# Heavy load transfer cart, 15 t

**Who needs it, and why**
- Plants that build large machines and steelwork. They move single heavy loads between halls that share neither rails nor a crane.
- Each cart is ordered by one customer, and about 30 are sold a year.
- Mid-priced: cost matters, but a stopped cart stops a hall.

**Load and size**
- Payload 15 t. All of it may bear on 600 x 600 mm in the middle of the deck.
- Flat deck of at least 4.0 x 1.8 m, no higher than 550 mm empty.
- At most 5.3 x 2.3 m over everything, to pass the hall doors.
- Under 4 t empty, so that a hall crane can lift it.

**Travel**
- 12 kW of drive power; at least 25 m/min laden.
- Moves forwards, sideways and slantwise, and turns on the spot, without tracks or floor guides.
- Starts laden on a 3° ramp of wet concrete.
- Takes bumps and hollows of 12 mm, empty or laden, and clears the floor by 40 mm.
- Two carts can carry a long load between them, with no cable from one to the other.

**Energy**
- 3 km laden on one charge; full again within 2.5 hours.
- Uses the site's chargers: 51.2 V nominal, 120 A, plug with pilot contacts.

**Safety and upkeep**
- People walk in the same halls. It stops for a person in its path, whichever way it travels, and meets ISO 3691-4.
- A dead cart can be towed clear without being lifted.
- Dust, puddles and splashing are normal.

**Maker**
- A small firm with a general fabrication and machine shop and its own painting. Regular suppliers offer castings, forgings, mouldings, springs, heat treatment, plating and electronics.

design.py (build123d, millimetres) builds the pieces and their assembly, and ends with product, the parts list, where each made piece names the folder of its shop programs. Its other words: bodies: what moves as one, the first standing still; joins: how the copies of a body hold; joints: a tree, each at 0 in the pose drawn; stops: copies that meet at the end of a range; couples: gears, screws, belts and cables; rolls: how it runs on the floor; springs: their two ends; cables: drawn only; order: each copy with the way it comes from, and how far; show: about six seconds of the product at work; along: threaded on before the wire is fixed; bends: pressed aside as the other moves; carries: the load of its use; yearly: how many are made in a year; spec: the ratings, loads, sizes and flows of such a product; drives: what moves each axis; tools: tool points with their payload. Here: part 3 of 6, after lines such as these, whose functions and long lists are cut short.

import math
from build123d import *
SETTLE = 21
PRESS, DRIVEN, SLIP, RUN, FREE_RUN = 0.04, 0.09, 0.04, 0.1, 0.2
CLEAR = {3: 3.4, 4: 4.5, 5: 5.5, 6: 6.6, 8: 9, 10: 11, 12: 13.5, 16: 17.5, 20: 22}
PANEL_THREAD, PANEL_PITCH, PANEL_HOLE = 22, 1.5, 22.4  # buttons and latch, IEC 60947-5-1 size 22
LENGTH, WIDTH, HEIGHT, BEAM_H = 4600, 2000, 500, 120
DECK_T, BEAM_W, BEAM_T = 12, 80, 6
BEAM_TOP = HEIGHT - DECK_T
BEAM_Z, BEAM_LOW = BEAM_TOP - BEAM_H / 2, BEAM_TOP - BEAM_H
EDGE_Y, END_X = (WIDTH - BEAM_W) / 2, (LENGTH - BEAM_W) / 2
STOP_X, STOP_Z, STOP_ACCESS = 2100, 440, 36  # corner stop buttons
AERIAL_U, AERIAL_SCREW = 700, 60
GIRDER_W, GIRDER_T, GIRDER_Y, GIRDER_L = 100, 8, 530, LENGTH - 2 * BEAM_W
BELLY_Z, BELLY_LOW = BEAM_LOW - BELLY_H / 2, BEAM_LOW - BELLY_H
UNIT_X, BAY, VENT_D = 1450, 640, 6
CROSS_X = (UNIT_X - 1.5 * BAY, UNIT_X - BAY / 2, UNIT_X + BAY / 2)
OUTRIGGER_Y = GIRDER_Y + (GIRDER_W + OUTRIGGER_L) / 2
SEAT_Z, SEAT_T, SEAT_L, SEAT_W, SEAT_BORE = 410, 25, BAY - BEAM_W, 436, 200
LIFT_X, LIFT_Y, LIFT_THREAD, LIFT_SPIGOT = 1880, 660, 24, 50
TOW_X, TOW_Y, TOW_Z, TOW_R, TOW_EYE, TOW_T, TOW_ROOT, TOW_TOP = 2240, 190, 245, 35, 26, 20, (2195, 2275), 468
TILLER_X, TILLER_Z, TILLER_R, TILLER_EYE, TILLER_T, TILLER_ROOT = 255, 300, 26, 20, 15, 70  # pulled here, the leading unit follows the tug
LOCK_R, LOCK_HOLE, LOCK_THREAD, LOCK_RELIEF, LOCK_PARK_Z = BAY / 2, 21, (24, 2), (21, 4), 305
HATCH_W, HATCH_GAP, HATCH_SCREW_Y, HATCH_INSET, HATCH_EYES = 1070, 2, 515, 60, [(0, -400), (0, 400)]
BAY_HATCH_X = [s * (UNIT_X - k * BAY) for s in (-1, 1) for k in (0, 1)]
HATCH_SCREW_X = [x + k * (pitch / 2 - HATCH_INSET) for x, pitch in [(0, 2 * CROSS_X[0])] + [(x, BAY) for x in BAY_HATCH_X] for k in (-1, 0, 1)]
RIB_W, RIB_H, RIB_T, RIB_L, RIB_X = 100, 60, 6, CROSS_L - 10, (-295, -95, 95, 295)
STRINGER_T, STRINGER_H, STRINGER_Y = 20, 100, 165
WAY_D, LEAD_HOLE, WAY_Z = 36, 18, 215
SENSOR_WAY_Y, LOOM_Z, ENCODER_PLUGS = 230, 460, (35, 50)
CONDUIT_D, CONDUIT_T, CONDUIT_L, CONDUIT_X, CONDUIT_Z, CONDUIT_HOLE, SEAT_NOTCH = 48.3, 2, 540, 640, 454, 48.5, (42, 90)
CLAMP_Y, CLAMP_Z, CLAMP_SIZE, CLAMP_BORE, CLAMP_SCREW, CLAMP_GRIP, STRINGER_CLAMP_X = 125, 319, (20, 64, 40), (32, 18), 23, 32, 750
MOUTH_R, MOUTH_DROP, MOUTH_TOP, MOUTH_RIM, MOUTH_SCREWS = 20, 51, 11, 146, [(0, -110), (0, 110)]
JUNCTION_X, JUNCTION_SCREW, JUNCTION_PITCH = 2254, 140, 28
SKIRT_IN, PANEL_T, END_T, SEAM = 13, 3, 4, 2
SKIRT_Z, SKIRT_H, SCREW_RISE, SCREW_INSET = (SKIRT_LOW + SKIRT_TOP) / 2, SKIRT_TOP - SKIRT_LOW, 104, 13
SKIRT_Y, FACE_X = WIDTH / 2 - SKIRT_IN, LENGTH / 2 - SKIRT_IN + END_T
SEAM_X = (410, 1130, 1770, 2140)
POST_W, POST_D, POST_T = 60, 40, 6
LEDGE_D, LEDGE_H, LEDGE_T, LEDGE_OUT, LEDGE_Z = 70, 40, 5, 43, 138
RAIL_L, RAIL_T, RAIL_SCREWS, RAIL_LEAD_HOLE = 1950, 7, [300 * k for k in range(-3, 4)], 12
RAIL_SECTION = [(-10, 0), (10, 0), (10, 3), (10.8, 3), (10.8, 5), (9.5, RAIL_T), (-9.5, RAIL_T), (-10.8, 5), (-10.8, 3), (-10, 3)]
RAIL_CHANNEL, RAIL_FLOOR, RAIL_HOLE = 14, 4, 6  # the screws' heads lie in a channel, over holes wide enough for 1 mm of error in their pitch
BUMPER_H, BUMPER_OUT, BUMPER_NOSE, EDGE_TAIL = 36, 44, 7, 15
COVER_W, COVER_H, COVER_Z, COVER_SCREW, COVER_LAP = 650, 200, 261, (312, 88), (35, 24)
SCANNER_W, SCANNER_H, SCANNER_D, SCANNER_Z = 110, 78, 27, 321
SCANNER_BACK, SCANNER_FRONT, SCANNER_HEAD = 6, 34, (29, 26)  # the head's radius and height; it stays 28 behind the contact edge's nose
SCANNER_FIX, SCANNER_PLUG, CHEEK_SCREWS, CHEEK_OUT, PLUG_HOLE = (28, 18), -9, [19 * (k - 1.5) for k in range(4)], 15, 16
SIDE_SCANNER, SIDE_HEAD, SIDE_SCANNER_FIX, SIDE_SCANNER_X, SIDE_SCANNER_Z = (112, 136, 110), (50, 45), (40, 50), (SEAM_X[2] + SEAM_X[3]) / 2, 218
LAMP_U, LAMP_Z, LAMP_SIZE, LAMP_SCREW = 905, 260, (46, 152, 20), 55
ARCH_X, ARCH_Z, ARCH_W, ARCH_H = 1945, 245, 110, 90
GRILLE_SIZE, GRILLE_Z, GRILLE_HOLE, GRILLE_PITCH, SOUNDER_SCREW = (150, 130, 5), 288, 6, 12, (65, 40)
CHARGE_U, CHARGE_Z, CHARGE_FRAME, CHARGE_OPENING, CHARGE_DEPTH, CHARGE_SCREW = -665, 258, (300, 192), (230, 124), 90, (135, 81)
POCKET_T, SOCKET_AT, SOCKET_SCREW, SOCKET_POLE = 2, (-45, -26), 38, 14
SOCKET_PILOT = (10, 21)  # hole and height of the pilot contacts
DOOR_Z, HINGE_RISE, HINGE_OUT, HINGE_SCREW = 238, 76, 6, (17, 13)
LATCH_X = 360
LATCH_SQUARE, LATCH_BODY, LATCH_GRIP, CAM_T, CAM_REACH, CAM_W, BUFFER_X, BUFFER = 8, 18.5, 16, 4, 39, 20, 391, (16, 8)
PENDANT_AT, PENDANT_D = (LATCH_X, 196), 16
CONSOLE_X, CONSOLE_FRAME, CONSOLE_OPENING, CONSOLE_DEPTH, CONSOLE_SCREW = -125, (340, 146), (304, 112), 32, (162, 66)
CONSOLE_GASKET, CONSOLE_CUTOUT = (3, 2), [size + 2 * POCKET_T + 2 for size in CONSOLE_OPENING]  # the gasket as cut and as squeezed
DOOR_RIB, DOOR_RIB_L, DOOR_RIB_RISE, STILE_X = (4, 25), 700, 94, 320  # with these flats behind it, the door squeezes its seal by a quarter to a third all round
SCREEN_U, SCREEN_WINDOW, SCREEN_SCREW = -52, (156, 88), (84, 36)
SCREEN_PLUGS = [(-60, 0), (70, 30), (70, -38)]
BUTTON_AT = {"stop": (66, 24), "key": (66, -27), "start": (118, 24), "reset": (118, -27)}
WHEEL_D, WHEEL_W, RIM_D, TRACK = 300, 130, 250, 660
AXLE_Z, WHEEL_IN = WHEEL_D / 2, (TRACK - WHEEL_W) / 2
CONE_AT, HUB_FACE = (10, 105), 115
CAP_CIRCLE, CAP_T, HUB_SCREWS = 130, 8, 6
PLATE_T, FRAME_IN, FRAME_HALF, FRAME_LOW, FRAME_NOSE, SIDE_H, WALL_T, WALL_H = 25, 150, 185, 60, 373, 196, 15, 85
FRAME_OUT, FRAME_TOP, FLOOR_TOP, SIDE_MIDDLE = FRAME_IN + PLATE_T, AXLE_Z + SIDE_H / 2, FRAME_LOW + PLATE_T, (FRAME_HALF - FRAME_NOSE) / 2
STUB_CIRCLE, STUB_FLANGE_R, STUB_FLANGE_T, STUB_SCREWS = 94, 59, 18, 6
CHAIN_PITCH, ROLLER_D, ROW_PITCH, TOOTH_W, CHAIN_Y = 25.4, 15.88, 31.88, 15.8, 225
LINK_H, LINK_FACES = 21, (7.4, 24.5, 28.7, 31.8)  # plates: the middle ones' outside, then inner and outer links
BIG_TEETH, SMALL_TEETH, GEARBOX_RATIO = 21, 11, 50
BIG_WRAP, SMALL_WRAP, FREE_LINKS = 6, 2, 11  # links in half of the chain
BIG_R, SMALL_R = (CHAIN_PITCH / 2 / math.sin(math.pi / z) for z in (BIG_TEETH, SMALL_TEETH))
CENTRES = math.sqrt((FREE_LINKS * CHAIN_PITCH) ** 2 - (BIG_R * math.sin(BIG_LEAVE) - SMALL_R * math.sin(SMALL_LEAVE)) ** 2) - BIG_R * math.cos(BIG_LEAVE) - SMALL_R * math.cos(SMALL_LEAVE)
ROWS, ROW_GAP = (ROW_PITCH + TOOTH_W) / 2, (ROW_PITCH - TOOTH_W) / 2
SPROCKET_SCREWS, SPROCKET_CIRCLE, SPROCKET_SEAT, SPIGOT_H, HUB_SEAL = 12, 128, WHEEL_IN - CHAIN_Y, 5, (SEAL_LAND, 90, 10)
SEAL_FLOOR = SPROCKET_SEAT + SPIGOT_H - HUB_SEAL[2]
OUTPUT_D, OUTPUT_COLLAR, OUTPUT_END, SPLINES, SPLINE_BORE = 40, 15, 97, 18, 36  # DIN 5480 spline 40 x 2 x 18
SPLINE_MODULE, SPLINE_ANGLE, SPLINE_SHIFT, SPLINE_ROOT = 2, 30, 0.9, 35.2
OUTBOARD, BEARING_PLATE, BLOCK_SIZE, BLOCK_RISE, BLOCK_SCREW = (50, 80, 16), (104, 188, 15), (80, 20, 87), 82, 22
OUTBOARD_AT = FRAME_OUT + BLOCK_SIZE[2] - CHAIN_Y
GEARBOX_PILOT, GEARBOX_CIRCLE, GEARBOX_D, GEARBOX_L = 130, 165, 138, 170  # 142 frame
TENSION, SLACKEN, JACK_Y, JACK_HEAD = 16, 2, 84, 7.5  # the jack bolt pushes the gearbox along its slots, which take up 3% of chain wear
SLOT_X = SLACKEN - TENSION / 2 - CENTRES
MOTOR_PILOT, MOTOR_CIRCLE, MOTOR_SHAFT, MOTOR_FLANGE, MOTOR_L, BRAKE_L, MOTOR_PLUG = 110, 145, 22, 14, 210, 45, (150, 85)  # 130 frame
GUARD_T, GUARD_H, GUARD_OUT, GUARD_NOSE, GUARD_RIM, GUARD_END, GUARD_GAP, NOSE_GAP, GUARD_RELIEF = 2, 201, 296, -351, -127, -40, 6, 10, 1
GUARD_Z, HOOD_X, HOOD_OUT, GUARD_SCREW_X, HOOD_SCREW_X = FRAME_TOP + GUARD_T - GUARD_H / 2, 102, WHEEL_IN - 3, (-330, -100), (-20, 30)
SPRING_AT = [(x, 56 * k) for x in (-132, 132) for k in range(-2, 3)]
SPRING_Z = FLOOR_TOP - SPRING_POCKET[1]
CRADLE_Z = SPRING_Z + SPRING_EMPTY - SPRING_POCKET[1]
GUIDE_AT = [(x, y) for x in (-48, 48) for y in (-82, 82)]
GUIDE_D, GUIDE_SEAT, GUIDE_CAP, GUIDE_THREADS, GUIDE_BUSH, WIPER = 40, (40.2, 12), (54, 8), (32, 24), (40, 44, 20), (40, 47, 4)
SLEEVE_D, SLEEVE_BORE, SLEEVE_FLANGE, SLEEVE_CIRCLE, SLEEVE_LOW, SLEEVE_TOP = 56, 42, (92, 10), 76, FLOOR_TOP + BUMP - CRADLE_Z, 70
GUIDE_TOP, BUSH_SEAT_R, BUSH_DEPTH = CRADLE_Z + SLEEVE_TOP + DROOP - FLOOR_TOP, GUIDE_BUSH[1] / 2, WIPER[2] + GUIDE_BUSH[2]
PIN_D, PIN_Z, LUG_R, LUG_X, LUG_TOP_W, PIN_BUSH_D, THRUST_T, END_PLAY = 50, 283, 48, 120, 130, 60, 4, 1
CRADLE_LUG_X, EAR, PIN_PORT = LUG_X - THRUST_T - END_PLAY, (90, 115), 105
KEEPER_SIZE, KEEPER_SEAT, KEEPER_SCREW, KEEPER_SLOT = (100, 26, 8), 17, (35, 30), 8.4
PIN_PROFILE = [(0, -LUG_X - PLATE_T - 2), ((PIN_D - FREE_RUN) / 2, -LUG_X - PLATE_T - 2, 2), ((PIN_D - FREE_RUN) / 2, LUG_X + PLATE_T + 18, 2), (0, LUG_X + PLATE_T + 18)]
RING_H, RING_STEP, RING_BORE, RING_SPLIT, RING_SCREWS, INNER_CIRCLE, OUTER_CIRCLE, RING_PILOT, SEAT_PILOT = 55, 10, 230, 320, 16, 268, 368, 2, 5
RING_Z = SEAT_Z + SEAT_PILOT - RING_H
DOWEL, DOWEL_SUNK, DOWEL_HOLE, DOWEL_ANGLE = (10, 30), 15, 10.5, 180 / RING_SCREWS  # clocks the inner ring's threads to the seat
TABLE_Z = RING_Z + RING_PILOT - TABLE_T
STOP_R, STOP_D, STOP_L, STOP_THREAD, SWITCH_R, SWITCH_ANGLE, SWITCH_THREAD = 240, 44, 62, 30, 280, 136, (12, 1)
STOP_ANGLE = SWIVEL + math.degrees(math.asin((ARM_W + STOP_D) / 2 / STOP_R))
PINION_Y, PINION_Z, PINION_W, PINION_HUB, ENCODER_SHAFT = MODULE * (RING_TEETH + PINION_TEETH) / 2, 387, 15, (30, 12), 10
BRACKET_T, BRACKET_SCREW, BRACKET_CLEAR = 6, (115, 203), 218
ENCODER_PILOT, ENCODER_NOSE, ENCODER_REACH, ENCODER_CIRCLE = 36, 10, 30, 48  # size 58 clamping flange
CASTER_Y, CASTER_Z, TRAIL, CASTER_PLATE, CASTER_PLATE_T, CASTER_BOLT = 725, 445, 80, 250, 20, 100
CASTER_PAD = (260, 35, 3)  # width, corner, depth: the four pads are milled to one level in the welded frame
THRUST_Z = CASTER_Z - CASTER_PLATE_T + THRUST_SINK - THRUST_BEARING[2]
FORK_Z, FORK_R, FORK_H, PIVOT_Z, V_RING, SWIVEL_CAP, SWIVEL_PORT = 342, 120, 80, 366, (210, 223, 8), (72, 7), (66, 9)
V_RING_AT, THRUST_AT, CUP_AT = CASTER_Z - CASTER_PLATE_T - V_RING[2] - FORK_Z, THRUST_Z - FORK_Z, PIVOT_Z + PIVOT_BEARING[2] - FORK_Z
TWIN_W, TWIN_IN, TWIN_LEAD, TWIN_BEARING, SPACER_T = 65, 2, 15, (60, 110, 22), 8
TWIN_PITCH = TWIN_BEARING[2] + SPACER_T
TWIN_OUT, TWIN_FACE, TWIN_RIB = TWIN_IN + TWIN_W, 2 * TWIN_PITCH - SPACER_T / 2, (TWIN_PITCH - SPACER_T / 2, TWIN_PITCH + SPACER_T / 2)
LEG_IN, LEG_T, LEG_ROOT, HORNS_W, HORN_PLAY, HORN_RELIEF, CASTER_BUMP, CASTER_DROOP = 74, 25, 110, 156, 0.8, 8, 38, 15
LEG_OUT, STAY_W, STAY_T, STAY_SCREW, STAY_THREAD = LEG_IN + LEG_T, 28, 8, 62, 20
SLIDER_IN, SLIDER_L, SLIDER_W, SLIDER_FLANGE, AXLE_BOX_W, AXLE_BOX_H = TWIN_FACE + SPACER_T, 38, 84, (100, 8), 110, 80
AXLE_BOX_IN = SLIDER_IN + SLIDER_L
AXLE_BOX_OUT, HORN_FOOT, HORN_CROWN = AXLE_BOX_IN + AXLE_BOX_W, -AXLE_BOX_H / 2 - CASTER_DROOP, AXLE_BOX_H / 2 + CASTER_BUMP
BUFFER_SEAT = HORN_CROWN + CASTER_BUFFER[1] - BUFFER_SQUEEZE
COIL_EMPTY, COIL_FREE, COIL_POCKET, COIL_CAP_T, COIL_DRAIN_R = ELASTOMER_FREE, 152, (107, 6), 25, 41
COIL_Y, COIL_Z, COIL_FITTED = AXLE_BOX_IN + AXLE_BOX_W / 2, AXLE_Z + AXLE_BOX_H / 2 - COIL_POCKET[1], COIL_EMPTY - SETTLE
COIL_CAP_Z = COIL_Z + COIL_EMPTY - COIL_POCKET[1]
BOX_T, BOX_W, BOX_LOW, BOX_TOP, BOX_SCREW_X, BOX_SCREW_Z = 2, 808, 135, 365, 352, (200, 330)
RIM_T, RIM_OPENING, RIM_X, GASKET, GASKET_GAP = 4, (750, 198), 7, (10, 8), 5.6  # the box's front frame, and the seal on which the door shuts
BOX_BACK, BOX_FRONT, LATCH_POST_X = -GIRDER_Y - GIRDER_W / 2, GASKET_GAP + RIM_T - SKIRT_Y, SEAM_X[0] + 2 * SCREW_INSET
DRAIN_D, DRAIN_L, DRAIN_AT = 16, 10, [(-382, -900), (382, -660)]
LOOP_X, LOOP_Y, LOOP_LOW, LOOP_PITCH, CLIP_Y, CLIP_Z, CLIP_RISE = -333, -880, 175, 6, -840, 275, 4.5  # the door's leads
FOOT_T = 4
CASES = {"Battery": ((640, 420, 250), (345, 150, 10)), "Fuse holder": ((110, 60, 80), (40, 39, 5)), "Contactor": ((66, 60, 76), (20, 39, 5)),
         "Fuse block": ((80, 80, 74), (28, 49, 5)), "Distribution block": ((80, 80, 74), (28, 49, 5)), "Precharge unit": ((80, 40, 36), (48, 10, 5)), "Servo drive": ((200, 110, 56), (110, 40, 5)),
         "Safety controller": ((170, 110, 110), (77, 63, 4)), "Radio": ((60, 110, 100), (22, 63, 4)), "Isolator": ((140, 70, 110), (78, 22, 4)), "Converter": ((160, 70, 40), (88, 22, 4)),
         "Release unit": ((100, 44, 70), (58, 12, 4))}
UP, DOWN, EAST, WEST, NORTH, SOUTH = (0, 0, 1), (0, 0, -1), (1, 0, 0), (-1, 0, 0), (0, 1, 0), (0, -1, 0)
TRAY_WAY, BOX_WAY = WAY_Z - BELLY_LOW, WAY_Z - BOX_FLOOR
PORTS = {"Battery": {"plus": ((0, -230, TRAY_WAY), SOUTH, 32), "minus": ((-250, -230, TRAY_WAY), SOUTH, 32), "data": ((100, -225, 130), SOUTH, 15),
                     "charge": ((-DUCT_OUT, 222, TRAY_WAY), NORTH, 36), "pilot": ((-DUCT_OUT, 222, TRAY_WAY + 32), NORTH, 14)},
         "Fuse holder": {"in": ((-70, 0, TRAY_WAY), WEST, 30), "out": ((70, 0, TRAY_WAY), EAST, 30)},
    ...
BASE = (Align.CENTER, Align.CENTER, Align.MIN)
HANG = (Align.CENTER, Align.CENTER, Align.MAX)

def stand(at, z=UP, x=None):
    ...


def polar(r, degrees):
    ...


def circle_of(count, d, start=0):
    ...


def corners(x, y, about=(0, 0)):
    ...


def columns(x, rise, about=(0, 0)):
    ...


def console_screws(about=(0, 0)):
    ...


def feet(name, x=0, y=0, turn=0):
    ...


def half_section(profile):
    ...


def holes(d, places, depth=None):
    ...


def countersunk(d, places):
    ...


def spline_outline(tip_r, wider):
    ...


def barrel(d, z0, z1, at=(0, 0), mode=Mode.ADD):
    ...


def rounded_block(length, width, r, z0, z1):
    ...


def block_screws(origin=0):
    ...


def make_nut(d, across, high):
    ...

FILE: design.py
def make_chain():
    big = [polar(BIG_R, 360 * k / BIG_TEETH) for k in range(BIG_WRAP + 1)]
    small = [(-CENTRES - x, y) for x, y in (polar(SMALL_R, 360 * k / SMALL_TEETH) for k in range(SMALL_WRAP, -1, -1))]
    upper = big + [tuple(a + (b - a) * k / FREE_LINKS for a, b in zip(big[-1], small[0])) for k in range(1, FREE_LINKS)] + small
    pins = upper + [(x, -y) for x, y in upper[-2:0:-1]]
    links = [Pos((a[0] + b[0]) / 2, (a[1] + b[1]) / 2) * Rot(Z=math.degrees(math.atan2(b[1] - a[1], b[0] - a[0]))) for a, b in zip(pins, pins[1:] + pins[:1])]
    middle, inside, between, outside = LINK_FACES
    with BuildPart() as part:
        for odd, z0, z1 in ((0, -outside, -between), (1, -between, -inside), (0, -middle, middle), (1, inside, between), (0, between, outside)):
            with BuildSketch(Plane.XY.offset(z0)):
                with Locations(*links[odd::2]):
                    SlotCenterToCenter(CHAIN_PITCH, LINK_H - odd / 2)
            extrude(amount=z1 - z0)
        with Locations(*pins):
            Cylinder(ROLLER_D / 2, 2 * inside)
    return part.part


def make_gearbox_housing():
    with BuildPart() as part:
        extrude(*rounded_block(142, 142, 10, -20, 0))
        barrel(GEARBOX_D, 30 - GEARBOX_L, -20)
        extrude(*rounded_block(132, 132, 10, -GEARBOX_L, 30 - GEARBOX_L))
        barrel(GEARBOX_PILOT, 0, 12)
        for d, z0, z1 in ((50.1, -10, 12), (100, -135, -10), (45.1, -GEARBOX_L, -135), (MOTOR_PILOT + SLIP, -GEARBOX_L, 6 - GEARBOX_L)):
            barrel(d, z0, z1, mode=Mode.SUBTRACT)
        holes(10, circle_of(4, GEARBOX_CIRCLE, 45), 20)
        holes(8, [(*p, -GEARBOX_L) for p in circle_of(4, MOTOR_CIRCLE, 45)], 22)
    return part.part


def make_gearbox_output():
    with BuildPart() as part:
        revolve(half_section([(0, -85), (49, -85), (49, -10.1), (25, -10.1), (25, OUTPUT_COLLAR), (0, OUTPUT_COLLAR)]), Axis.Z)
        extrude(spline_outline(OUTPUT_D / 2 - 0.1 * SPLINE_MODULE, -SLIP / 2), OUTPUT_END, dir=UP)
        holes(12, [(0, 0, OUTPUT_END)], 28)
    return part.part


def make_gearbox_input():
    with BuildPart() as part:
        revolve(half_section([(MOTOR_SHAFT / 2, -162, 0.5), (22.5, -162), (22.5, -134.9), (49, -134.9), (49, -85.1), (0, -85.1), (0, -113), (MOTOR_SHAFT / 2, -113)]), Axis.Z)
        with Locations((MOTOR_SHAFT / 2, 0, -138)):
            Box(5.6, 6, 50, mode=Mode.SUBTRACT)
    return part.part


def make_motor_stator():
    with BuildPart() as part:
        extrude(*rounded_block(130, 130, 8, -MOTOR_FLANGE, 0))
        barrel(MOTOR_PILOT, 0, 5)
        with BuildSketch(Plane.XY.offset(-MOTOR_L)):
            RegularPolygon(64, 8, major_radius=False, rotation=22.5)
        extrude(amount=MOTOR_L - MOTOR_FLANGE)
        with Locations(stand((0, 60, -MOTOR_PLUG[0]), NORTH)):
            Cylinder(23, MOTOR_PLUG[1] - 60, align=BASE)  # gland of the flying leads
        barrel(72, 20 - MOTOR_L, -25, mode=Mode.SUBTRACT)
        Hole(25.1 / 2)
        holes(CLEAR[8], circle_of(4, MOTOR_CIRCLE, 45))
    return part.part


def make_motor_rotor():
    with BuildPart() as part:
        barrel(MOTOR_SHAFT - SLIP / 2, 0, 55)
        barrel(25, -MOTOR_L - BRAKE_L - 12, 5)
        barrel(70, 20.1 - MOTOR_L, -25.1)
        barrel(96, -MOTOR_L - 16, -MOTOR_L - 8)  # brake disc
        with Locations((MOTOR_SHAFT / 2, 0, 32)):
            Box(5, 6, 40)  # key
    return part.part


def make_motor_brake():
    with BuildPart() as part:
        barrel(124, -MOTOR_L - BRAKE_L, -MOTOR_L)
        with Locations(stand((0, 58, 12 - MOTOR_L - BRAKE_L), NORTH, EAST)):  # hand release lever, which springs back; drawn fixed
            Box(40, 16, 14, align=BASE)
            Cylinder(5, 46, align=BASE)
            with Locations((0, 0, 46)):
                Sphere(10)
        barrel(100, -MOTOR_L - 16.2, -MOTOR_L - 7.8, mode=Mode.SUBTRACT)
        barrel(26, -MOTOR_L - BRAKE_L, -MOTOR_L, mode=Mode.SUBTRACT)
    return part.part


def make_motor_encoder():
    with BuildPart() as part:
        revolve(half_section([(13, 0), (50, 0), (50, -25, 3), (0, -25), (0, -14), (13, -14)]), Axis.Z)
    return part.part


def make_angle_encoder():
    with BuildPart() as part:
        revolve(half_section([(0, -ENCODER_NOSE), (ENCODER_PILOT / 2, -ENCODER_NOSE, 0.5), (ENCODER_PILOT / 2, 0), (29, 0), (29, 60, 2), (0, 60)]), Axis.Z)
        with Locations(*[stand((0, 0, z), WEST) for z in ENCODER_PLUGS]):
            Cylinder(7, 44, align=BASE)
        barrel(ENCODER_SHAFT + 0.05, -ENCODER_NOSE, 10, mode=Mode.SUBTRACT)
        barrel(20, 10, 14, mode=Mode.SUBTRACT)
        holes(4, circle_of(3, ENCODER_CIRCLE, 90), 8)
    return part.part


def make_encoder_shaft():
    with BuildPart() as part:
        barrel(ENCODER_SHAFT - SLIP / 2, -ENCODER_REACH, 12)
        barrel(19.8, 10.05, 13.95)
        with Locations((0, ENCODER_SHAFT - 1, -ENCODER_REACH)):
            Box(ENCODER_SHAFT, ENCODER_SHAFT, 18, align=BASE, mode=Mode.SUBTRACT)  # flat for the set screw
    return part.part


# ---------------------------------------------------------------- Bought: electrics and fittings


def cased(name):
    (length, width, height), (x, y, d) = CASES[name]
    with BuildPart() as part:
        extrude(*rounded_block(max(length, 2 * x + 3 * d), max(width, 2 * y + 3 * d), d, 0, FOOT_T))
        extrude(*rounded_block(length, width, d, FOOT_T, height))
        holes(CLEAR[d], feet(name))
        for tip, way, plug in PORTS[name].values():
            with Locations(stand(tip, way)):
                Cylinder(plug / 2, 24, align=HANG)
    return part.part


def lidded(name):
    length, width, height = CASES[name][0]
    with BuildPart() as part:
        add(cased(name))
        extrude(*rounded_block(length + 3, width + 3, 6.5, height - 9, height + 1))  # sealed lid
    return part.part


def make_battery():
    length, width, height = CASES["Battery"][0]
    with BuildPart() as part:
        add(cased("Battery"))
        extrude(*rounded_block(length + 6, width + 6, 13, height - 20, height + 2))  # lid
        with Locations(*[(x, 0, height) for x in (-length / 3, length / 3)]):
            Box(16, 140, 30, align=BASE)  # handles
            Box(16, 112, 36, mode=Mode.SUBTRACT, align=(Align.CENTER, Align.CENTER, Align.CENTER))
    return part.part


def make_servo_drive():
    length, width, height = CASES["Servo drive"][0]
    with BuildPart() as part:
        add(cased("Servo drive"))
        with Locations(*[(0, s * width / 2, z) for s in (-1, 1) for z in (12, 22, 32, 42)]):
            Box(length - 20, 16, 5, mode=Mode.SUBTRACT)  # cooling ribs
    return part.part


def make_isolator():
    with BuildPart() as part:
        add(cased("Isolator"))
        with Locations(stand((0, -CASES["Isolator"][0][1] / 2, BOX_WAY - 8), SOUTH, EAST)):
            Cylinder(30, 12, align=BASE)
            Box(76, 16, 36, align=BASE)
    return part.part


def make_junction_box():
    with BuildPart() as part:
        extrude(*rounded_block(2 * JUNCTION_SCREW + 20, 50, 6, 0, FOOT_T))
        extrude(*rounded_block(2 * JUNCTION_SCREW - 20, 50, 4, FOOT_T, 28))
        holes(CLEAR[5], [(-JUNCTION_SCREW, 0), (JUNCTION_SCREW, 0)])
        with Locations(*[stand((k * JUNCTION_PITCH, 0, 15), SOUTH) for k in range(-4, 5)]):
            Cylinder(7.5, 40, align=BASE)
    return part.part


def make_scanner():
    inside, (head_r, head_h) = SCANNER_W - 2 * PANEL_T, SCANNER_HEAD
    with BuildPart() as part:
        with Locations(stand((0, head_h - SCANNER_H / 2, SCANNER_D), SOUTH)):
            Cone(head_r, head_r - 2, head_h, align=BASE)  # optical head
        split(bisect_by=Plane.XY.offset(SCANNER_BACK))
        with Locations((0, 0, SCANNER_BACK)):
            Box(inside, SCANNER_H, 2 * (CHEEK_OUT - SCANNER_BACK), align=BASE)
        with Locations((0, head_h / 2, SCANNER_BACK)):
            Box(inside, SCANNER_H - head_h, SCANNER_FRONT - SCANNER_BACK, align=BASE)
        barrel(12, -14, SCANNER_BACK, (0, SCANNER_PLUG))
        holes(4, [stand((s * inside / 2, v, CHEEK_OUT), EAST) for s in (-1, 1) for v in CHEEK_SCREWS], 9)
    return part.part


def make_side_scanner():
    (width, high, deep), (head_r, head_h) = SIDE_SCANNER, SIDE_HEAD
    with BuildPart() as part:
        extrude(*rounded_block(width, high, 5, 0, 25))
        with Locations(stand((0, -high / 2, deep - head_r), NORTH)):
            Cylinder(head_r, head_h, align=BASE)  # optical head
        with Locations((0, head_h / 2, 0)):
            Box(width, high - head_h, deep, align=BASE)
        barrel(12, -18, 0)
        holes(5, corners(*SIDE_SCANNER_FIX), 12)
    return part.part


def make_lamp():
    with BuildPart() as part:
        extrude(*rounded_block(*LAMP_SIZE[:2], 4, 0, LAMP_SIZE[2]))
        fillet(part.edges().group_by(Axis.Z)[-1], 3)
        barrel(12, -18, 0)
        holes(5, [(0, -LAMP_SCREW), (0, LAMP_SCREW)], 10)
    return part.part


def make_aerial():
    with BuildPart() as part:
        with BuildSketch():
            SlotOverall(2 * AERIAL_SCREW + 30, 28)
        extrude(amount=8)
        fillet(part.edges().group_by(Axis.Z)[-1], 3)
        barrel(10, -20, 0)
        holes(CLEAR[4], [(-AERIAL_SCREW, 0), (AERIAL_SCREW, 0)])
    return part.part


def make_safety_edge():
    with BuildPart() as part:
        with BuildSketch(Plane.YZ):
            with BuildLine():
                nose = BUMPER_OUT - 0.6 * BUMPER_NOSE
                Polyline((-0.9 * BUMPER_NOSE, nose), (-BUMPER_H / 2, 12), (-BUMPER_H / 2, 0), (BUMPER_H / 2, 0), (BUMPER_H / 2, 12), (0.9 * BUMPER_NOSE, nose))
                ThreePointArc((0.9 * BUMPER_NOSE, nose), (0, BUMPER_OUT), (-0.9 * BUMPER_NOSE, nose))
            make_face()
        extrude(amount=SKIRT_Y + END_T, both=True)
        with BuildSketch(Plane.YZ):
            Polygon(*RAIL_SECTION, align=None)
        extrude(amount=RAIL_L / 2, both=True, mode=Mode.SUBTRACT)
        barrel(RAIL_LEAD_HOLE - 0.5, -EDGE_TAIL, RAIL_T, (JUNCTION_PITCH, 0))  # moulded round its lead
    return part.part


def panel_fitting(head, d, length):
    """A fitting for a round panel hole: its head above Z = 0, its thread and its plug below."""
    with BuildPart() as part:
        revolve(half_section([(0, -length - 12), (6, -length - 12), (6, -length), (d / 2, -length, 1), (d / 2, 0), *head]), Axis.Z)
    return part.part


def make_stop_button():
    return panel_fitting([(15, 0), (15, 8), (11, 8), (11, 16), (20, 16), (20, 23), (16, 27), (0, 29)], PANEL_THREAD, 40)


def make_push_button():
    return panel_fitting([(14.5, 0), (14.5, 9, 1), (11, 9), (11, 11, 1), (0, 11)], PANEL_THREAD, 40)


def make_key_switch():
    with BuildPart() as part:
        add(make_push_button())
        with Locations((0, 0, 11)):
            Box(3, 20, 16, align=BASE)
    return part.part


def make_pendant_socket():
    return panel_fitting([(11, 0), (11, 8, 1.5), (0, 8)], PENDANT_D, 14)


def make_box_drain():
    # Its labyrinth is drawn as a plain bore
    with BuildPart() as part:
        revolve(half_section([(3, -DRAIN_L), (DRAIN_D / 2, -DRAIN_L, 1), (DRAIN_D / 2, 0), (11, 0), (11, 6, 1), (3, 6)]), Axis.Z)
        holes(3, [stand((0, 0, -BOX_T - 1), EAST)])
    return part.part


def make_drain_nut():
    with BuildPart() as part:
        add(make_nut(DRAIN_D, 22, 7))
        Box(30, 3, 2.5, align=BASE, mode=Mode.SUBTRACT)  # lets the water in at the floor
    return part.part


def make_limit_switch():
    with BuildPart() as part:
        revolve(half_section([(0, 0), (SWITCH_THREAD[0] / 2, 0, 0.5), (SWITCH_THREAD[0] / 2, 84, 0.5), (0, 84)]), Axis.Z)
    return part.part


def make_touchscreen():
    with BuildPart() as part:
        extrude(*rounded_block(180, 102, 3, -26, 0))
        extrude(*rounded_block(SCREEN_WINDOW[0] - 1, SCREEN_WINDOW[1] - 1, 2, 0, POCKET_T))
        for place in SCREEN_PLUGS:
            barrel(11, -36, -26, place)
        holes(3, corners(*SCREEN_SCREW), 8)
    return part.part


def make_charge_socket():
    with BuildPart() as part:
        extrude(*rounded_block(96, 62, 5, 0, 58))
        for s in (-1, 1):
            barrel(18, -14, 0, (s * SOCKET_POLE, 0))  # booted poles and pilot contacts
            barrel(SOCKET_PILOT[0] - 2, -14, 0, (s * SOCKET_POLE, SOCKET_PILOT[1]))
        with Locations((0, 0, 58)):
            Box(84, 50, 4, mode=Mode.SUBTRACT)  # dust flap
        holes(5, [(-SOCKET_SCREW, 0), (SOCKET_SCREW, 0)], 12)
    return part.part


def make_sounder():
    with BuildPart() as part:
        extrude(*rounded_block(2 * SOUNDER_SCREW[0] + 14, 104, 6, 0, FOOT_T))
        revolve(half_section([(44, FOOT_T), (50, FOOT_T), (50, 20), (30, 44), (6, 44), (6, 54), (0, 54), (0, 24), (20, 24)]), Axis.Z)
        Hole(44, FOOT_T)
        holes(CLEAR[4], corners(*SOUNDER_SCREW))
    return part.part


def make_board_plug():  # 3.5 mm header with its screw plug
    with BuildPart() as part:
        Box(7.25, 15.4, 10, align=BASE)
        with Locations((0, 0, 10)):
            Box(10, 15.4, 11, align=BASE)
    return part.part


def make_bush(hole):
    r = hole / 2
    with BuildPart() as part:
        revolve(half_section([(r - 2.5, -13), (r - 0.5, -13), (r + 1, -10.5), (r + 0.3, -10.5), (r + 0.3, 0), (r + 3, 0), (r + 3, 3, 1), (r - 2.5, 3, 1)]), Axis.Z)
    return part.part


def make_entry_seal():
    with BuildPart() as part:
        add(make_bush(WAY_D))
        barrel(WAY_D - 4, 0, 1.5)  # the membrane, which the cables pierce, is drawn whole
    return part.part


def make_conduit_bush():
    r = CONDUIT_D / 2 - CONDUIT_T + DRIVEN / 2
    with BuildPart() as part:
        revolve(half_section([(MOUTH_R, -20, 0.5), (r, -20, 0.5), (r, 0), (CONDUIT_D / 2 + 1, 0), (CONDUIT_D / 2 + 1, 5), (MOUTH_R, 5)]), Axis.Z)
        fillet(part.edges().group_by(Axis.Z)[-1].sort_by(SortBy.RADIUS)[0], 4)
    return part.part


def make_loom_clamp():
    # Its two halves are drawn as one block, without the rubber liner that closes on the leads
    with BuildPart() as part:
        Box(*CLAMP_SIZE, align=HANG)
        with BuildSketch(Plane.YZ):
            with Locations((0, CLAMP_Z - TABLE_Z)):
                RectangleRounded(*CLAMP_BORE, 5)
        extrude(amount=CLAMP_SIZE[0], both=True, mode=Mode.SUBTRACT)
        with Locations(*[stand((0, s * CLAMP_SCREW, -CLAMP_SIZE[2]), DOWN) for s in (-1, 1)]):
            CounterBoreHole(CLEAR[5] / 2, 5, CLAMP_SIZE[2] - CLAMP_GRIP)
    return part.part


def make_door_buffer():
    r, high = BUFFER[0] / 2, BUFFER[1]
    with BuildPart() as part:
        with BuildSketch(Plane.XZ):
            with BuildLine():
                Polyline((1, high), (0, high), (0, 0), (r, 0))
                RadiusArc((r, 0), (1, high), -r)
            make_face()
        revolve(axis=Axis.Z)
    return part.part


def make_door_gasket():  # unsqueezed, and drawn solid
    inside = [size + 4 for size in RIM_OPENING]
    with BuildPart() as part:
        with BuildSketch():
            RectangleRounded(*(size + 2 * GASKET[0] for size in inside), 12 + GASKET[0])
            RectangleRounded(*inside, 12, mode=Mode.SUBTRACT)
        extrude(amount=GASKET[1])
    return part.part


def make_lead_clip():
    with BuildPart() as part:
        Box(5 * LOOP_PITCH + 6, 24, 2 * CLIP_RISE, align=BASE)
        with Locations((0, 0, CLIP_RISE)):
            Box(5 * LOOP_PITCH, 24, 5, mode=Mode.SUBTRACT)
    return part.part


def make_hinge_leaf(fixed):
    """Half of a 64 x 48 surface hinge about Y; the leaves meet at 180 degrees."""
    way = -1 if fixed else 1
    with BuildPart() as part:
        with Locations((way * 19.2, 0, 0)):
            Box(25.6, 48, HINGE_OUT, align=HANG)
        for y, width in (((-18, 12), (18, 12)) if fixed else ((0, 23.8),)):
            with Locations((0, y, 0)):
                Cylinder(HINGE_OUT - 0.2, width, rotation=(90, 0, 0))
            with Locations((way * 4, y, 0)):
                Box(8, width, HINGE_OUT - 1, align=HANG)
        Cylinder(3 if fixed else 3.05, 40, rotation=(90, 0, 0), mode=Mode.ADD if fixed else Mode.SUBTRACT)
        countersunk(5, [(way * HINGE_SCREW[0], s * HINGE_SCREW[1]) for s in (-1, 1)])
    return part.part


def make_latch_housing():
    with BuildPart() as part:
        revolve(half_section([(6.05, -LATCH_BODY), (PANEL_THREAD / 2, -LATCH_BODY, 1), (PANEL_THREAD / 2, 0), (14, 0), (14, 4, 1), (6.05, 4)]), Axis.Z)
        revolve(half_section([(5, -14), (9, -14), (9, -8), (5, -8)]), Axis.Z, 120, mode=Mode.SUBTRACT)  # quarter-turn stop
    return part.part


def make_latch_spindle():
    seat = -PANEL_T - LATCH_GRIP
    with BuildPart() as part:
        barrel(12, seat, 5)
        extrude(*rounded_block(52, 12, 4, 4.1, 11))
        with Locations((0, 0, seat)):
            Box(LATCH_SQUARE, LATCH_SQUARE, CAM_T - 0.2, align=HANG)
        revolve(half_section([(5, -13.9), (8.9, -13.9), (8.9, -8.1), (5, -8.1)]), Axis.Z, 30)
        holes(5, [(0, 0, seat - CAM_T)], 12)
    return part.part


# ---------------------------------------------------------------- Places

FLIP = Rot(Y=180)
SIDES, ENDS = [Location(), Rot(Z=180)], [Rot(Z=180), Location()]  # left, right; front, rear
FRONT = ENDS[:1]
UNITS = [end * Pos(UNIT_X, 0) for end in ENDS]
HALVES = [unit * side for unit in UNITS for side in SIDES]
CASTERS = [Pos(x, y) for x, y in corners(UNIT_X, CASTER_Y)]
# What stands on the floor does not settle with the deck.
WHEEL_FRAMES, WHEEL_SIDES, WHEELSETS = ([frame * Pos(0, 0, SETTLE) for frame in frames] for frames in (UNITS, HALVES, CASTERS))
END_NAMES = ["front", "rear"]
WHEEL_NAMES = ["front left", "front right", "rear right", "rear left"]
CASTER_NAMES = ["front left", "front right", "rear left", "rear right"]


def on(frames, *places):
    return [frame * place for frame in frames for place in places]


def spots(points, z=0, turn=Location()):
    return [Pos(x, y, z) * turn for x, y in points]


def side(u, v, w=0):
    """On the left skirt: along, up, and out from the posts."""
    return stand((u, -SKIRT_Y - w, v), SOUTH, EAST)


def face(u, v, w=0):
    """On the rear end face: across, up, and out."""
    return stand((FACE_X + w, u, v), EAST, NORTH)


def across(x, y):
    return Pos(x, y, BEAM_Z) * Rot(Z=90)


def upright(x):
    return stand((x, POST_D / 2 - SKIRT_Y, SKIRT_Z), SOUTH, UP)


def panels(k, *signs):
    return [side(s * (SEAM_X[k] + SEAM_X[k + 1]) / 2, SKIRT_Z) for s in signs]


def panel_screws(name, pitch):
    return on(at[name], *spots(columns(pitch / 2 - SCREW_INSET, SCREW_RISE), PANEL_T))


def foot_screws(*names):
    return [place for name in names for place in on(at[name], *spots(feet(name), FOOT_T))]


at = {}  # every copy of every piece

# Frame
at["Deck plate"] = [Pos(0, 0, BEAM_TOP)]
at["Battery hatch"] = [Pos(0, 0, BEAM_TOP)]
at["Bay hatch"] = [Pos(x, 0, BEAM_TOP) for x in BAY_HATCH_X]
at["Hatch rib"] = [Pos(x, 0, BEAM_TOP - RIB_H / 2) * Rot(Z=90) for x in RIB_X]
at["Stringer"] = on(UNITS, *spots([(-BAY, -STRINGER_Y), (-BAY, STRINGER_Y)], BEAM_TOP - STRINGER_H / 2))
at["Seat rib"] = on(HALVES, stand((0, STRINGER_Y + STRINGER_T / 2, SEAT_Z + SEAT_T), SOUTH, EAST))
at["Hatch screw"] = [Pos(x, s * HATCH_SCREW_Y, HEIGHT) for x in HATCH_SCREW_X for s in (-1, 1)]
at["Hatch plug"] = on(at["Battery hatch"] + at["Bay hatch"], *spots(HATCH_EYES, DECK_T))
at["Edge beam"] = on(SIDES, Pos(0, -EDGE_Y, BEAM_Z) * Rot(Z=180))
at["Front beam"], at["Rear beam"] = ([end * Pos(END_X, 0, BEAM_Z) * Rot(Z=-90)] for end in ENDS)
at["Girder"] = on(SIDES, Pos(0, -GIRDER_Y, BEAM_Z))
at["Belly girder"] = on(SIDES, Pos(0, -GIRDER_Y, BELLY_Z))
at["Cross member"] = on(ENDS, across(CROSS_X[0], 0), across(CROSS_X[2], 0))
at["Loom member"] = on(ENDS, across(CROSS_X[1], 0))
at["Loom conduit"] = on(ENDS, Pos(CONDUIT_X, 0, CONDUIT_Z))
at["Conduit bush"] = on(at["Loom conduit"], stand((0, 0, 0), WEST), stand((CONDUIT_L, 0, 0), EAST))
at["Outrigger"] = [across(a * x, b * OUTRIGGER_Y) for b in (-1, 1) for a in (-1, 1) for x in CROSS_X]
at["Unit seat"] = on(UNITS, Pos(0, 0, SEAT_Z))
at["Caster seat"] = [caster * Pos(0, 0, CASTER_Z - CASTER_PAD[2]) * Rot(Z=180 * (caster.position.Y < 0)) for caster in CASTERS]
at["Lifting boss"] = spots(corners(LIFT_X, LIFT_Y), BEAM_TOP)
at["Lifting plug"] = spots(corners(LIFT_X, LIFT_Y), HEIGHT)
at["Tow lug"] = on(ENDS, *[stand((TOW_X, y, TOW_Z), SOUTH, EAST) for y in (-TOW_Y, TOW_Y + TOW_T)])
at["Lock pin"] = on(ENDS, stand((TOW_X, -TOW_Y, LOCK_PARK_Z), NORTH, EAST))

# Sides
at["Skirt post"] = [upright(x) for x in (*[-x for x in SEAM_X[1:]], LATCH_POST_X, *SEAM_X[1:])] + on(SIDES[1:], *[upright(s * x) for s in (-1, 1) for x in SEAM_X])
at["Hinge post"] = [upright(-SEAM_X[0] - POST_W / 2)]
at["Middle panel"] = on(SIDES[1:], side(0, SKIRT_Z))
at["Hinge panel"] = panels(0, -1)
at["Long panel"] = panels(0, 1) + on(SIDES[1:], *panels(0, -1, 1))
at["Caster panel"] = on(SIDES, *panels(1, -1, 1))
at["Short panel"] = on(SIDES[1:], *panels(2, 1))
at["Scanner panel"] = on(SIDES, *panels(2, -1))
at["Side scanner"] = on(at["Scanner panel"], Pos(0, SIDE_SCANNER_Z - SKIRT_Z, PANEL_T))
at["Side scanner screw"] = on(at["Side scanner"], *spots(corners(*SIDE_SCANNER_FIX), -PANEL_T, FLIP))
at["Sounder panel"] = panels(2, 1)
at["Grille"] = [side(ARCH_X, GRILLE_Z, -GRILLE_SIZE[2])]
at["Sounder"] = on(at["Grille"], FLIP)
at["Sounder screw"] = on(at["Sounder"], *spots(corners(*SOUNDER_SCREW), FOOT_T))
at["Panel screw"] = (panel_screws("Middle panel", 2 * SEAM_X[0]) + panel_screws("Long panel", SEAM_X[1] - SEAM_X[0]) + panel_screws("Caster panel", SEAM_X[2] - SEAM_X[1])
                     + panel_screws("Short panel", SEAM_X[3] - SEAM_X[2]) + panel_screws("Scanner panel", SEAM_X[3] - SEAM_X[2]) + panel_screws("Sounder panel", SEAM_X[3] - SEAM_X[2])
                     + [p for k, p in enumerate(panel_screws("Hinge panel", SEAM_X[1] - SEAM_X[0])) if k not in (3, 5)])

# Door
HINGES = [side(-SEAM_X[0], DOOR_Z + s * HINGE_RISE, PANEL_T + HINGE_OUT) for s in (-1, 1)]
at["Door"] = [side(0, SKIRT_Z)]
at["Door rib"] = [side(RIM_X, SKIRT_Z + s * DOOR_RIB_RISE, -DOOR_RIB[1] / 2) * FLIP for s in (-1, 1)]
at["Door stile"] = [side(STILE_X, SKIRT_Z, -DOOR_RIB[1] / 2) * FLIP * Rot(Z=90)]
at["Hinge leaf"], at["Door leaf"] = HINGES, HINGES
at["Hinge screw"], at["Door screw"] = (on(HINGES, *spots([(way * HINGE_SCREW[0], s * HINGE_SCREW[1]) for s in (-1, 1)])) for way in (-1, 1))
at["Latch housing"] = at["Latch spindle"] = [side(LATCH_X, DOOR_Z, PANEL_T)]
at["Latch cam"] = [side(LATCH_X, DOOR_Z, -LATCH_GRIP - CAM_T)]
at["Door buffer"] = [side(BUFFER_X, DOOR_Z, -GASKET_GAP - RIM_T) * FLIP]
at["Cam screw"] = on(at["Latch cam"], FLIP)
at["Pendant socket"] = [side(*PENDANT_AT, PANEL_T)]
at["Socket nut"] = [side(*PENDANT_AT) * FLIP]
at["Console gasket"] = [side(CONSOLE_X, DOOR_Z, PANEL_T)]
at["Console frame"] = on(at["Console gasket"], Pos(0, 0, CONSOLE_GASKET[1]))
at["Console screw"] = on(at["Console frame"], *spots(console_screws(), PANEL_T))
at["Console pan"] = on(at["Console frame"], Pos(0, 0, -CONSOLE_DEPTH))
at["Touchscreen"] = on(at["Console pan"], Pos(SCREEN_U, 0))
at["Screen screw"] = on(at["Touchscreen"], *spots(corners(*SCREEN_SCREW), POCKET_T))
BUTTONS = {name: at["Console pan"][0] * Pos(*uv, POCKET_T) for name, uv in BUTTON_AT.items()}
at["Stop button"] = [stand((x, y, STOP_Z), (0, y, 0)) for x, y in corners(STOP_X, WIDTH / 2)] + [BUTTONS["stop"]]
at["Key switch"], at["Push button"] = [BUTTONS["key"]], [BUTTONS["start"], BUTTONS["reset"]]
at["Panel nut"] = on(BUTTONS.values(), Pos(0, 0, -POCKET_T) * FLIP) + [side(LATCH_X, DOOR_Z) * FLIP] + on(at["Stop button"][:4], Pos(0, 0, -BEAM_T) * FLIP)

# Ends
at["Front skirt"], at["Rear skirt"] = ([end * face(0, 0)] for end in ENDS)
at["Ledge"] = on(ENDS, face(0, LEDGE_Z, LEDGE_OUT - LEDGE_D / 2))
at["Ledge cap"] = on(ENDS, *[stand((FACE_X + LEDGE_OUT - LEDGE_D / 2, s * SKIRT_Y, LEDGE_Z), (0, s, 0), EAST) for s in (-1, 1)])
at["Edge rail"] = at["Safety edge"] = on(ENDS, face(0, LEDGE_Z, LEDGE_OUT))
at["Rail screw"] = on(at["Edge rail"], *[Pos(u, 0, RAIL_FLOOR) for u in RAIL_SCREWS])
at["End cover"] = on(ENDS, face(0, COVER_Z))
at["Scanner bracket"] = at["Scanner"] = on(ENDS, face(0, SCANNER_Z, PANEL_T))
at["Bracket screw"] = on(at["Scanner"], *spots(corners(*SCANNER_FIX, (0, SCANNER_PLUG)), PANEL_T))
at["Cheek screw"] = on(at["Scanner"], *[stand((s * SCANNER_W / 2, v, CHEEK_OUT), (s, 0, 0)) for s in (-1, 1) for v in CHEEK_SCREWS])
at["Lamp"] = on(ENDS, face(-LAMP_U, LAMP_Z), face(LAMP_U, LAMP_Z))
at["Lamp screw"] = on(at["Lamp"], *spots([(0, -LAMP_SCREW), (0, LAMP_SCREW)], -END_T, FLIP))
at["Aerial"] = on(FRONT, *[face(u, BEAM_Z, LENGTH / 2 - FACE_X) for u in (-AERIAL_U, AERIAL_U)])
at["Aerial screw"] = on(at["Aerial"], *spots([(-AERIAL_SCREW, 0), (AERIAL_SCREW, 0)], 8))
at["Charge frame"] = on(FRONT, face(CHARGE_U, CHARGE_Z))
at["Charge pocket"] = on(FRONT, face(CHARGE_U, CHARGE_Z, -CHARGE_DEPTH))
at["Charge socket"] = on(at["Charge pocket"], Pos(*SOCKET_AT, POCKET_T))
at["Socket screw"] = on(at["Charge socket"], *spots([(-SOCKET_SCREW, 0), (SOCKET_SCREW, 0)], -POCKET_T, FLIP))
at["Cover screw"] = on(at["End cover"], *spots(columns(*COVER_SCREW), PANEL_T)) + on(at["Charge frame"], *spots(corners(*CHARGE_SCREW), PANEL_T))
at["Junction box"] = on(ENDS, stand((JUNCTION_X, 0, BEAM_LOW), DOWN, NORTH))
at["Saddle screw"] = on(at["Junction box"], *spots([(-JUNCTION_SCREW, 0), (JUNCTION_SCREW, 0)], FOOT_T))

# Drive units
at["Floor plate"] = on(WHEEL_FRAMES, Pos(0, 0, FRAME_LOW))
at["Side plate"] = on(WHEEL_SIDES, stand((0, FRAME_OUT, AXLE_Z), SOUTH, EAST))
at["Frame wall"] = on(WHEEL_SIDES, stand((FRAME_HALF - WALL_T, 0, FLOOR_TOP + WALL_H / 2), EAST, NORTH))
at["Jack bolt"] = on(WHEEL_SIDES, stand((GEARBOX_D / 2 + JACK_HEAD - CENTRES, JACK_Y, AXLE_Z), WEST, NORTH))
at["Jack nut"] = on(WHEEL_SIDES, stand((-FRAME_HALF, JACK_Y, AXLE_Z), WEST, NORTH))
at["Stub axle"] = on(WHEEL_SIDES, stand((0, FRAME_IN, AXLE_Z), NORTH, EAST))
at["Axle screw"] = on(at["Stub axle"], *spots(circle_of(STUB_SCREWS, STUB_CIRCLE), PLATE_T))
at["Drive hub"] = on(WHEEL_SIDES, stand((0, WHEEL_IN, AXLE_Z), NORTH, EAST))
at["Drive tyre"] = on(at["Drive hub"], Pos(0, 0, WHEEL_W / 2))
at["Hub cap"] = on(at["Drive hub"], Pos(0, 0, HUB_FACE))

at["Cap screw"] = on(at["Hub cap"], *spots(circle_of(HUB_SCREWS, CAP_CIRCLE), CAP_T))
at["Wheel sprocket"] = at["Chain"] = on(WHEEL_SIDES, stand((0, CHAIN_Y, AXLE_Z), NORTH, EAST))
at["Sprocket screw"] = on(at["Wheel sprocket"], *spots(circle_of(SPROCKET_SCREWS, SPROCKET_CIRCLE), -ROWS, FLIP))
at["Hub seal"] = on(at["Wheel sprocket"], Pos(0, 0, SEAL_FLOOR))
at["Gearbox housing"] = at["Gearbox output"] = at["Gearbox input"] = on(WHEEL_SIDES, stand((-CENTRES, FRAME_IN, AXLE_Z), NORTH, WEST))
at["Gearbox washer"] = on(at["Gearbox housing"], *spots(circle_of(4, GEARBOX_CIRCLE, 45), PLATE_T))
at["Gearbox bolt"] = on(at["Gearbox washer"], Pos(0, 0, 2))
at["Motor stator"] = at["Motor rotor"] = at["Motor brake"] = on(at["Gearbox housing"], Pos(0, 0, -GEARBOX_L))
at["Motor encoder"] = on(at["Motor stator"], Pos(0, 0, -MOTOR_L - BRAKE_L))
at["Motor screw"] = on(at["Motor stator"], *spots(circle_of(4, MOTOR_CIRCLE, 45), -MOTOR_FLANGE, FLIP))
at["Motor sprocket"] = on(WHEEL_SIDES, stand((-CENTRES, CHAIN_Y, AXLE_Z), NORTH, WEST))
at["Bearing block"] = on(WHEEL_SIDES, *[Pos(SLOT_X, FRAME_OUT, AXLE_Z + s * BLOCK_RISE) * Rot(Z=90) for s in (-1, 1)])
at["Bearing plate"] = at["Outboard outer race"] = at["Outboard inner race"] = on(WHEEL_SIDES, stand((-CENTRES, CHAIN_Y + OUTBOARD_AT, AXLE_Z), NORTH, EAST))
at["Plate washer"] = on(at["Bearing plate"], *spots(block_screws(-CENTRES), BEARING_PLATE[2]))
at["Plate screw"] = on(at["Plate washer"], Pos(0, 0, 2))
at["End washer"] = at["End bolt"] = on(at["Motor sprocket"], Pos(0, 0, OUTBOARD_AT + OUTBOARD[2]))
at["Chain guard"] = on(WHEEL_SIDES, stand((0, GUARD_OUT, GUARD_Z), SOUTH, EAST))
at["Sprocket hood"] = on(WHEEL_SIDES, stand((HOOD_X, HOOD_OUT, GUARD_Z), WEST, SOUTH))
at["Guard screw"] = on(WHEEL_SIDES, *[Pos(x, FRAME_IN + PLATE_T / 2, FRAME_TOP + GUARD_T) for x in GUARD_SCREW_X + HOOD_SCREW_X])
at["Guide post"] = on(WHEEL_FRAMES, *spots(GUIDE_AT, FLOOR_TOP))
at["Post bolt"] = on(WHEEL_FRAMES, *spots(GUIDE_AT, FRAME_LOW, FLIP))
at["Guide cap"] = on(at["Guide post"], Pos(0, 0, GUIDE_TOP))
at["Cap bolt"] = on(at["Guide cap"], Pos(0, 0, GUIDE_CAP[1]))
at["Spring"] = on(WHEEL_FRAMES, *spots(SPRING_AT, SPRING_Z))
at["Cradle plate"] = on(UNITS, Pos(0, 0, CRADLE_Z))
at["Unit buffer"] = at["Buffer pin"] = on(WHEEL_FRAMES, Pos(0, 0, FLOOR_TOP))
at["Guide sleeve"] = on(UNITS, *spots(GUIDE_AT, CRADLE_Z))
at["Sleeve screw"] = on(at["Guide sleeve"], *spots(circle_of(4, SLEEVE_CIRCLE, 45), -SLEEVE_FLANGE[1], FLIP))
at["Wiper"] = on(at["Guide sleeve"], Pos(0, 0, SLEEVE_LOW + WIPER[2]) * FLIP, Pos(0, 0, SLEEVE_TOP - WIPER[2]))
at["Guide bush"] = on(at["Wiper"], Pos(0, 0, -GUIDE_BUSH[2]))
at["Cradle lug"] = on(HALVES, stand((CRADLE_LUG_X - PLATE_T, 0, PIN_Z), EAST, NORTH))
at["Rocker bush"] = on(at["Cradle lug"], Pos(0, 0, PLATE_T))
at["Rocker pin"] = on(UNITS, stand((0, 0, PIN_Z), EAST, NORTH))
at["Keeper"] = on(at["Rocker pin"], Pos(0, 0, LUG_X + PLATE_T))
at["Keeper screw"] = on(at["Keeper"], *spots([(s * KEEPER_SCREW[0], KEEPER_SCREW[1]) for s in (-1, 1)], KEEPER_SIZE[2]))
at["Turntable lug"] = on(HALVES, stand((LUG_X, 0, PIN_Z), EAST, NORTH))
at["Turntable"] = on(UNITS, Pos(0, 0, TABLE_Z))
at["Tiller lug"] = on(UNITS, stand((TILLER_X, TILLER_T / 2, TILLER_Z), SOUTH, EAST))
at["Loom clamp"] = (on(HALVES, Pos(0, -CLAMP_Y, TABLE_Z) * Rot(Z=90))
                    + on(ENDS, *[stand((STRINGER_CLAMP_X, s * (STRINGER_Y - STRINGER_T / 2), CONDUIT_Z), (0, s, 0), EAST) for s in (-1, 1)]))
at["Clamp screw"] = on(at["Loom clamp"], *spots([(0, -CLAMP_SCREW), (0, CLAMP_SCREW)], -CLAMP_GRIP, FLIP))
at["Inner ring"] = at["Outer ring"] = on(UNITS, Pos(0, 0, RING_Z) * Rot(Z=90))
at["Turntable screw"] = on(UNITS, *spots(circle_of(RING_SCREWS, OUTER_CIRCLE, 180 / RING_SCREWS), TABLE_Z, FLIP))
at["Seat screw"] = on(UNITS, *spots(circle_of(RING_SCREWS, INNER_CIRCLE), SEAT_Z + SEAT_T))
at["Ring dowel"] = on(at["Inner ring"], Pos(*polar(INNER_CIRCLE / 2, DOWEL_ANGLE), RING_H - DOWEL_SUNK))
at["Loom guide"] = on(UNITS, Pos(0, 0, SEAT_Z + SEAT_T))
at["Guide screw"] = on(at["Loom guide"], *spots(MOUTH_SCREWS, MOUTH_TOP))
at["Stop post"] = on(UNITS, *spots([polar(STOP_R, s * STOP_ANGLE) for s in (-1, 1)], SEAT_Z - STOP_L))
at["Stop bolt"] = on(at["Stop post"], Pos(0, 0, STOP_L + SEAT_T))
at["Limit switch"] = on(UNITS, *spots([polar(SWITCH_R, s * SWITCH_ANGLE) for s in (-1, 1)], RING_Z + 2))
at["Switch nut"] = on(at["Limit switch"], Pos(0, 0, SEAT_Z + SEAT_T - RING_Z - 2))
at["Encoder bracket"] = on(UNITS, Pos(0, PINION_Y, SEAT_Z - BRACKET_T))
at["Bracket bolt"] = on(UNITS, *spots([(s * BRACKET_SCREW[0], BRACKET_SCREW[1]) for s in (-1, 1)], SEAT_Z + SEAT_T))
at["Angle encoder"] = at["Encoder shaft"] = on(UNITS, Pos(0, PINION_Y, SEAT_Z))
at["Encoder screw"] = on(at["Encoder bracket"], *spots(circle_of(3, ENCODER_CIRCLE, 90), 0, FLIP))
at["Pinion"] = on(UNITS, Pos(0, PINION_Y, PINION_Z) * Rot(Z=-90) * FLIP)
at["Pinion screw"] = on(at["Pinion"], stand((ENCODER_SHAFT / 2 - 1 + 10, 0, -PINION_HUB[1] / 2), EAST))

# Casters
at["Caster plate"] = on(CASTERS, Pos(0, 0, CASTER_Z - CASTER_PLATE_T))
at["Caster screw"] = on(at["Caster plate"], *spots(corners(CASTER_BOLT, CASTER_BOLT), 0, FLIP))
at["Kingpin"] = on(CASTERS, Pos(0, 0, CASTER_Z))
at["Shaft washer"] = at["Housing washer"] = on(CASTERS, Pos(0, 0, THRUST_Z))
at["Fork head"] = on(CASTERS, Pos(0, 0, FORK_Z))
at["Pivot cup"] = at["Pivot cone"] = on(CASTERS, Pos(0, 0, PIVOT_Z))
at["Kingpin nut"] = on(at["Pivot cone"], FLIP)
at["Swivel seal"], at["Swivel cap"] = on(at["Fork head"], Pos(0, 0, V_RING_AT)), at["Fork head"]
at["Grease nipple"] = (on(at["Rocker pin"], Pos(0, 0, PIN_PROFILE[0][1]) * FLIP, Pos(0, 0, PIN_PROFILE[-1][1]))
                       + on(at["Caster plate"], stand((CASTER_PLATE / 2, 0, SWIVEL_PORT[1]), EAST)))
at["Fork leg"] = on(CASTERS, *[stand((TRAIL, y, AXLE_Z), SOUTH, EAST) for y in (-LEG_IN, LEG_OUT)])
at["Spring cap"] = on(CASTERS, *[Pos(TRAIL, 0) * turn * Pos(0, COIL_Y, COIL_CAP_Z) for turn in SIDES])
at["Spring guide"] = on(at["Spring cap"], Pos(0, 0, COIL_POCKET[1]) * FLIP)
at["Horn stay"] = on(CASTERS, *[Pos(TRAIL, s * (LEG_IN + LEG_T / 2), AXLE_Z + HORN_FOOT) * FLIP for s in (-1, 1)])
at["Stay screw"] = on(at["Horn stay"], *spots([(-STAY_SCREW, 0), (STAY_SCREW, 0)], STAY_T))
at["Caster buffer"] = on(at["Fork leg"], stand((0, BUFFER_SEAT, LEG_T / 2), SOUTH))
at["Outer spring"] = at["Inner spring"] = on(WHEELSETS, *spots([(TRAIL, COIL_Y), (TRAIL, -COIL_Y)], COIL_Z))
at["Caster axle"] = on(WHEELSETS, stand((TRAIL, 0, AXLE_Z), NORTH, EAST))
at["Caster hub"] = on(WHEELSETS, *[stand((TRAIL, 0, AXLE_Z), way, UP) for way in (SOUTH, NORTH)])
at["Caster tyre"] = on(at["Caster hub"], Pos(0, 0, TWIN_IN + TWIN_W / 2))
at["Wheel outer race"] = at["Wheel inner race"] = on(at["Caster hub"], Pos(0, 0, TWIN_RIB[0]) * FLIP, Pos(0, 0, TWIN_RIB[1]))
at["Caster spacer"] = on(at["Caster axle"], *[Pos(0, 0, k * TWIN_PITCH - SPACER_T / 2) for k in range(-2, 3)])
at["Slider"], at["Axle box"] = (on(at["Caster hub"], Pos(0, 0, z)) for z in (SLIDER_IN, AXLE_BOX_IN))
at["Hub cup"] = at["Hub cone"] = on(at["Drive hub"], Pos(0, 0, CONE_AT[0]), Pos(0, 0, CONE_AT[1]) * FLIP)
at["Axle nut"] = on(at["Drive hub"], Pos(0, 0, CONE_AT[1])) + on(at["Caster axle"], Pos(0, 0, AXLE_BOX_OUT))

# Trays and control box
at["Battery tray"] = [Pos(0, 0, BELLY_LOW)]
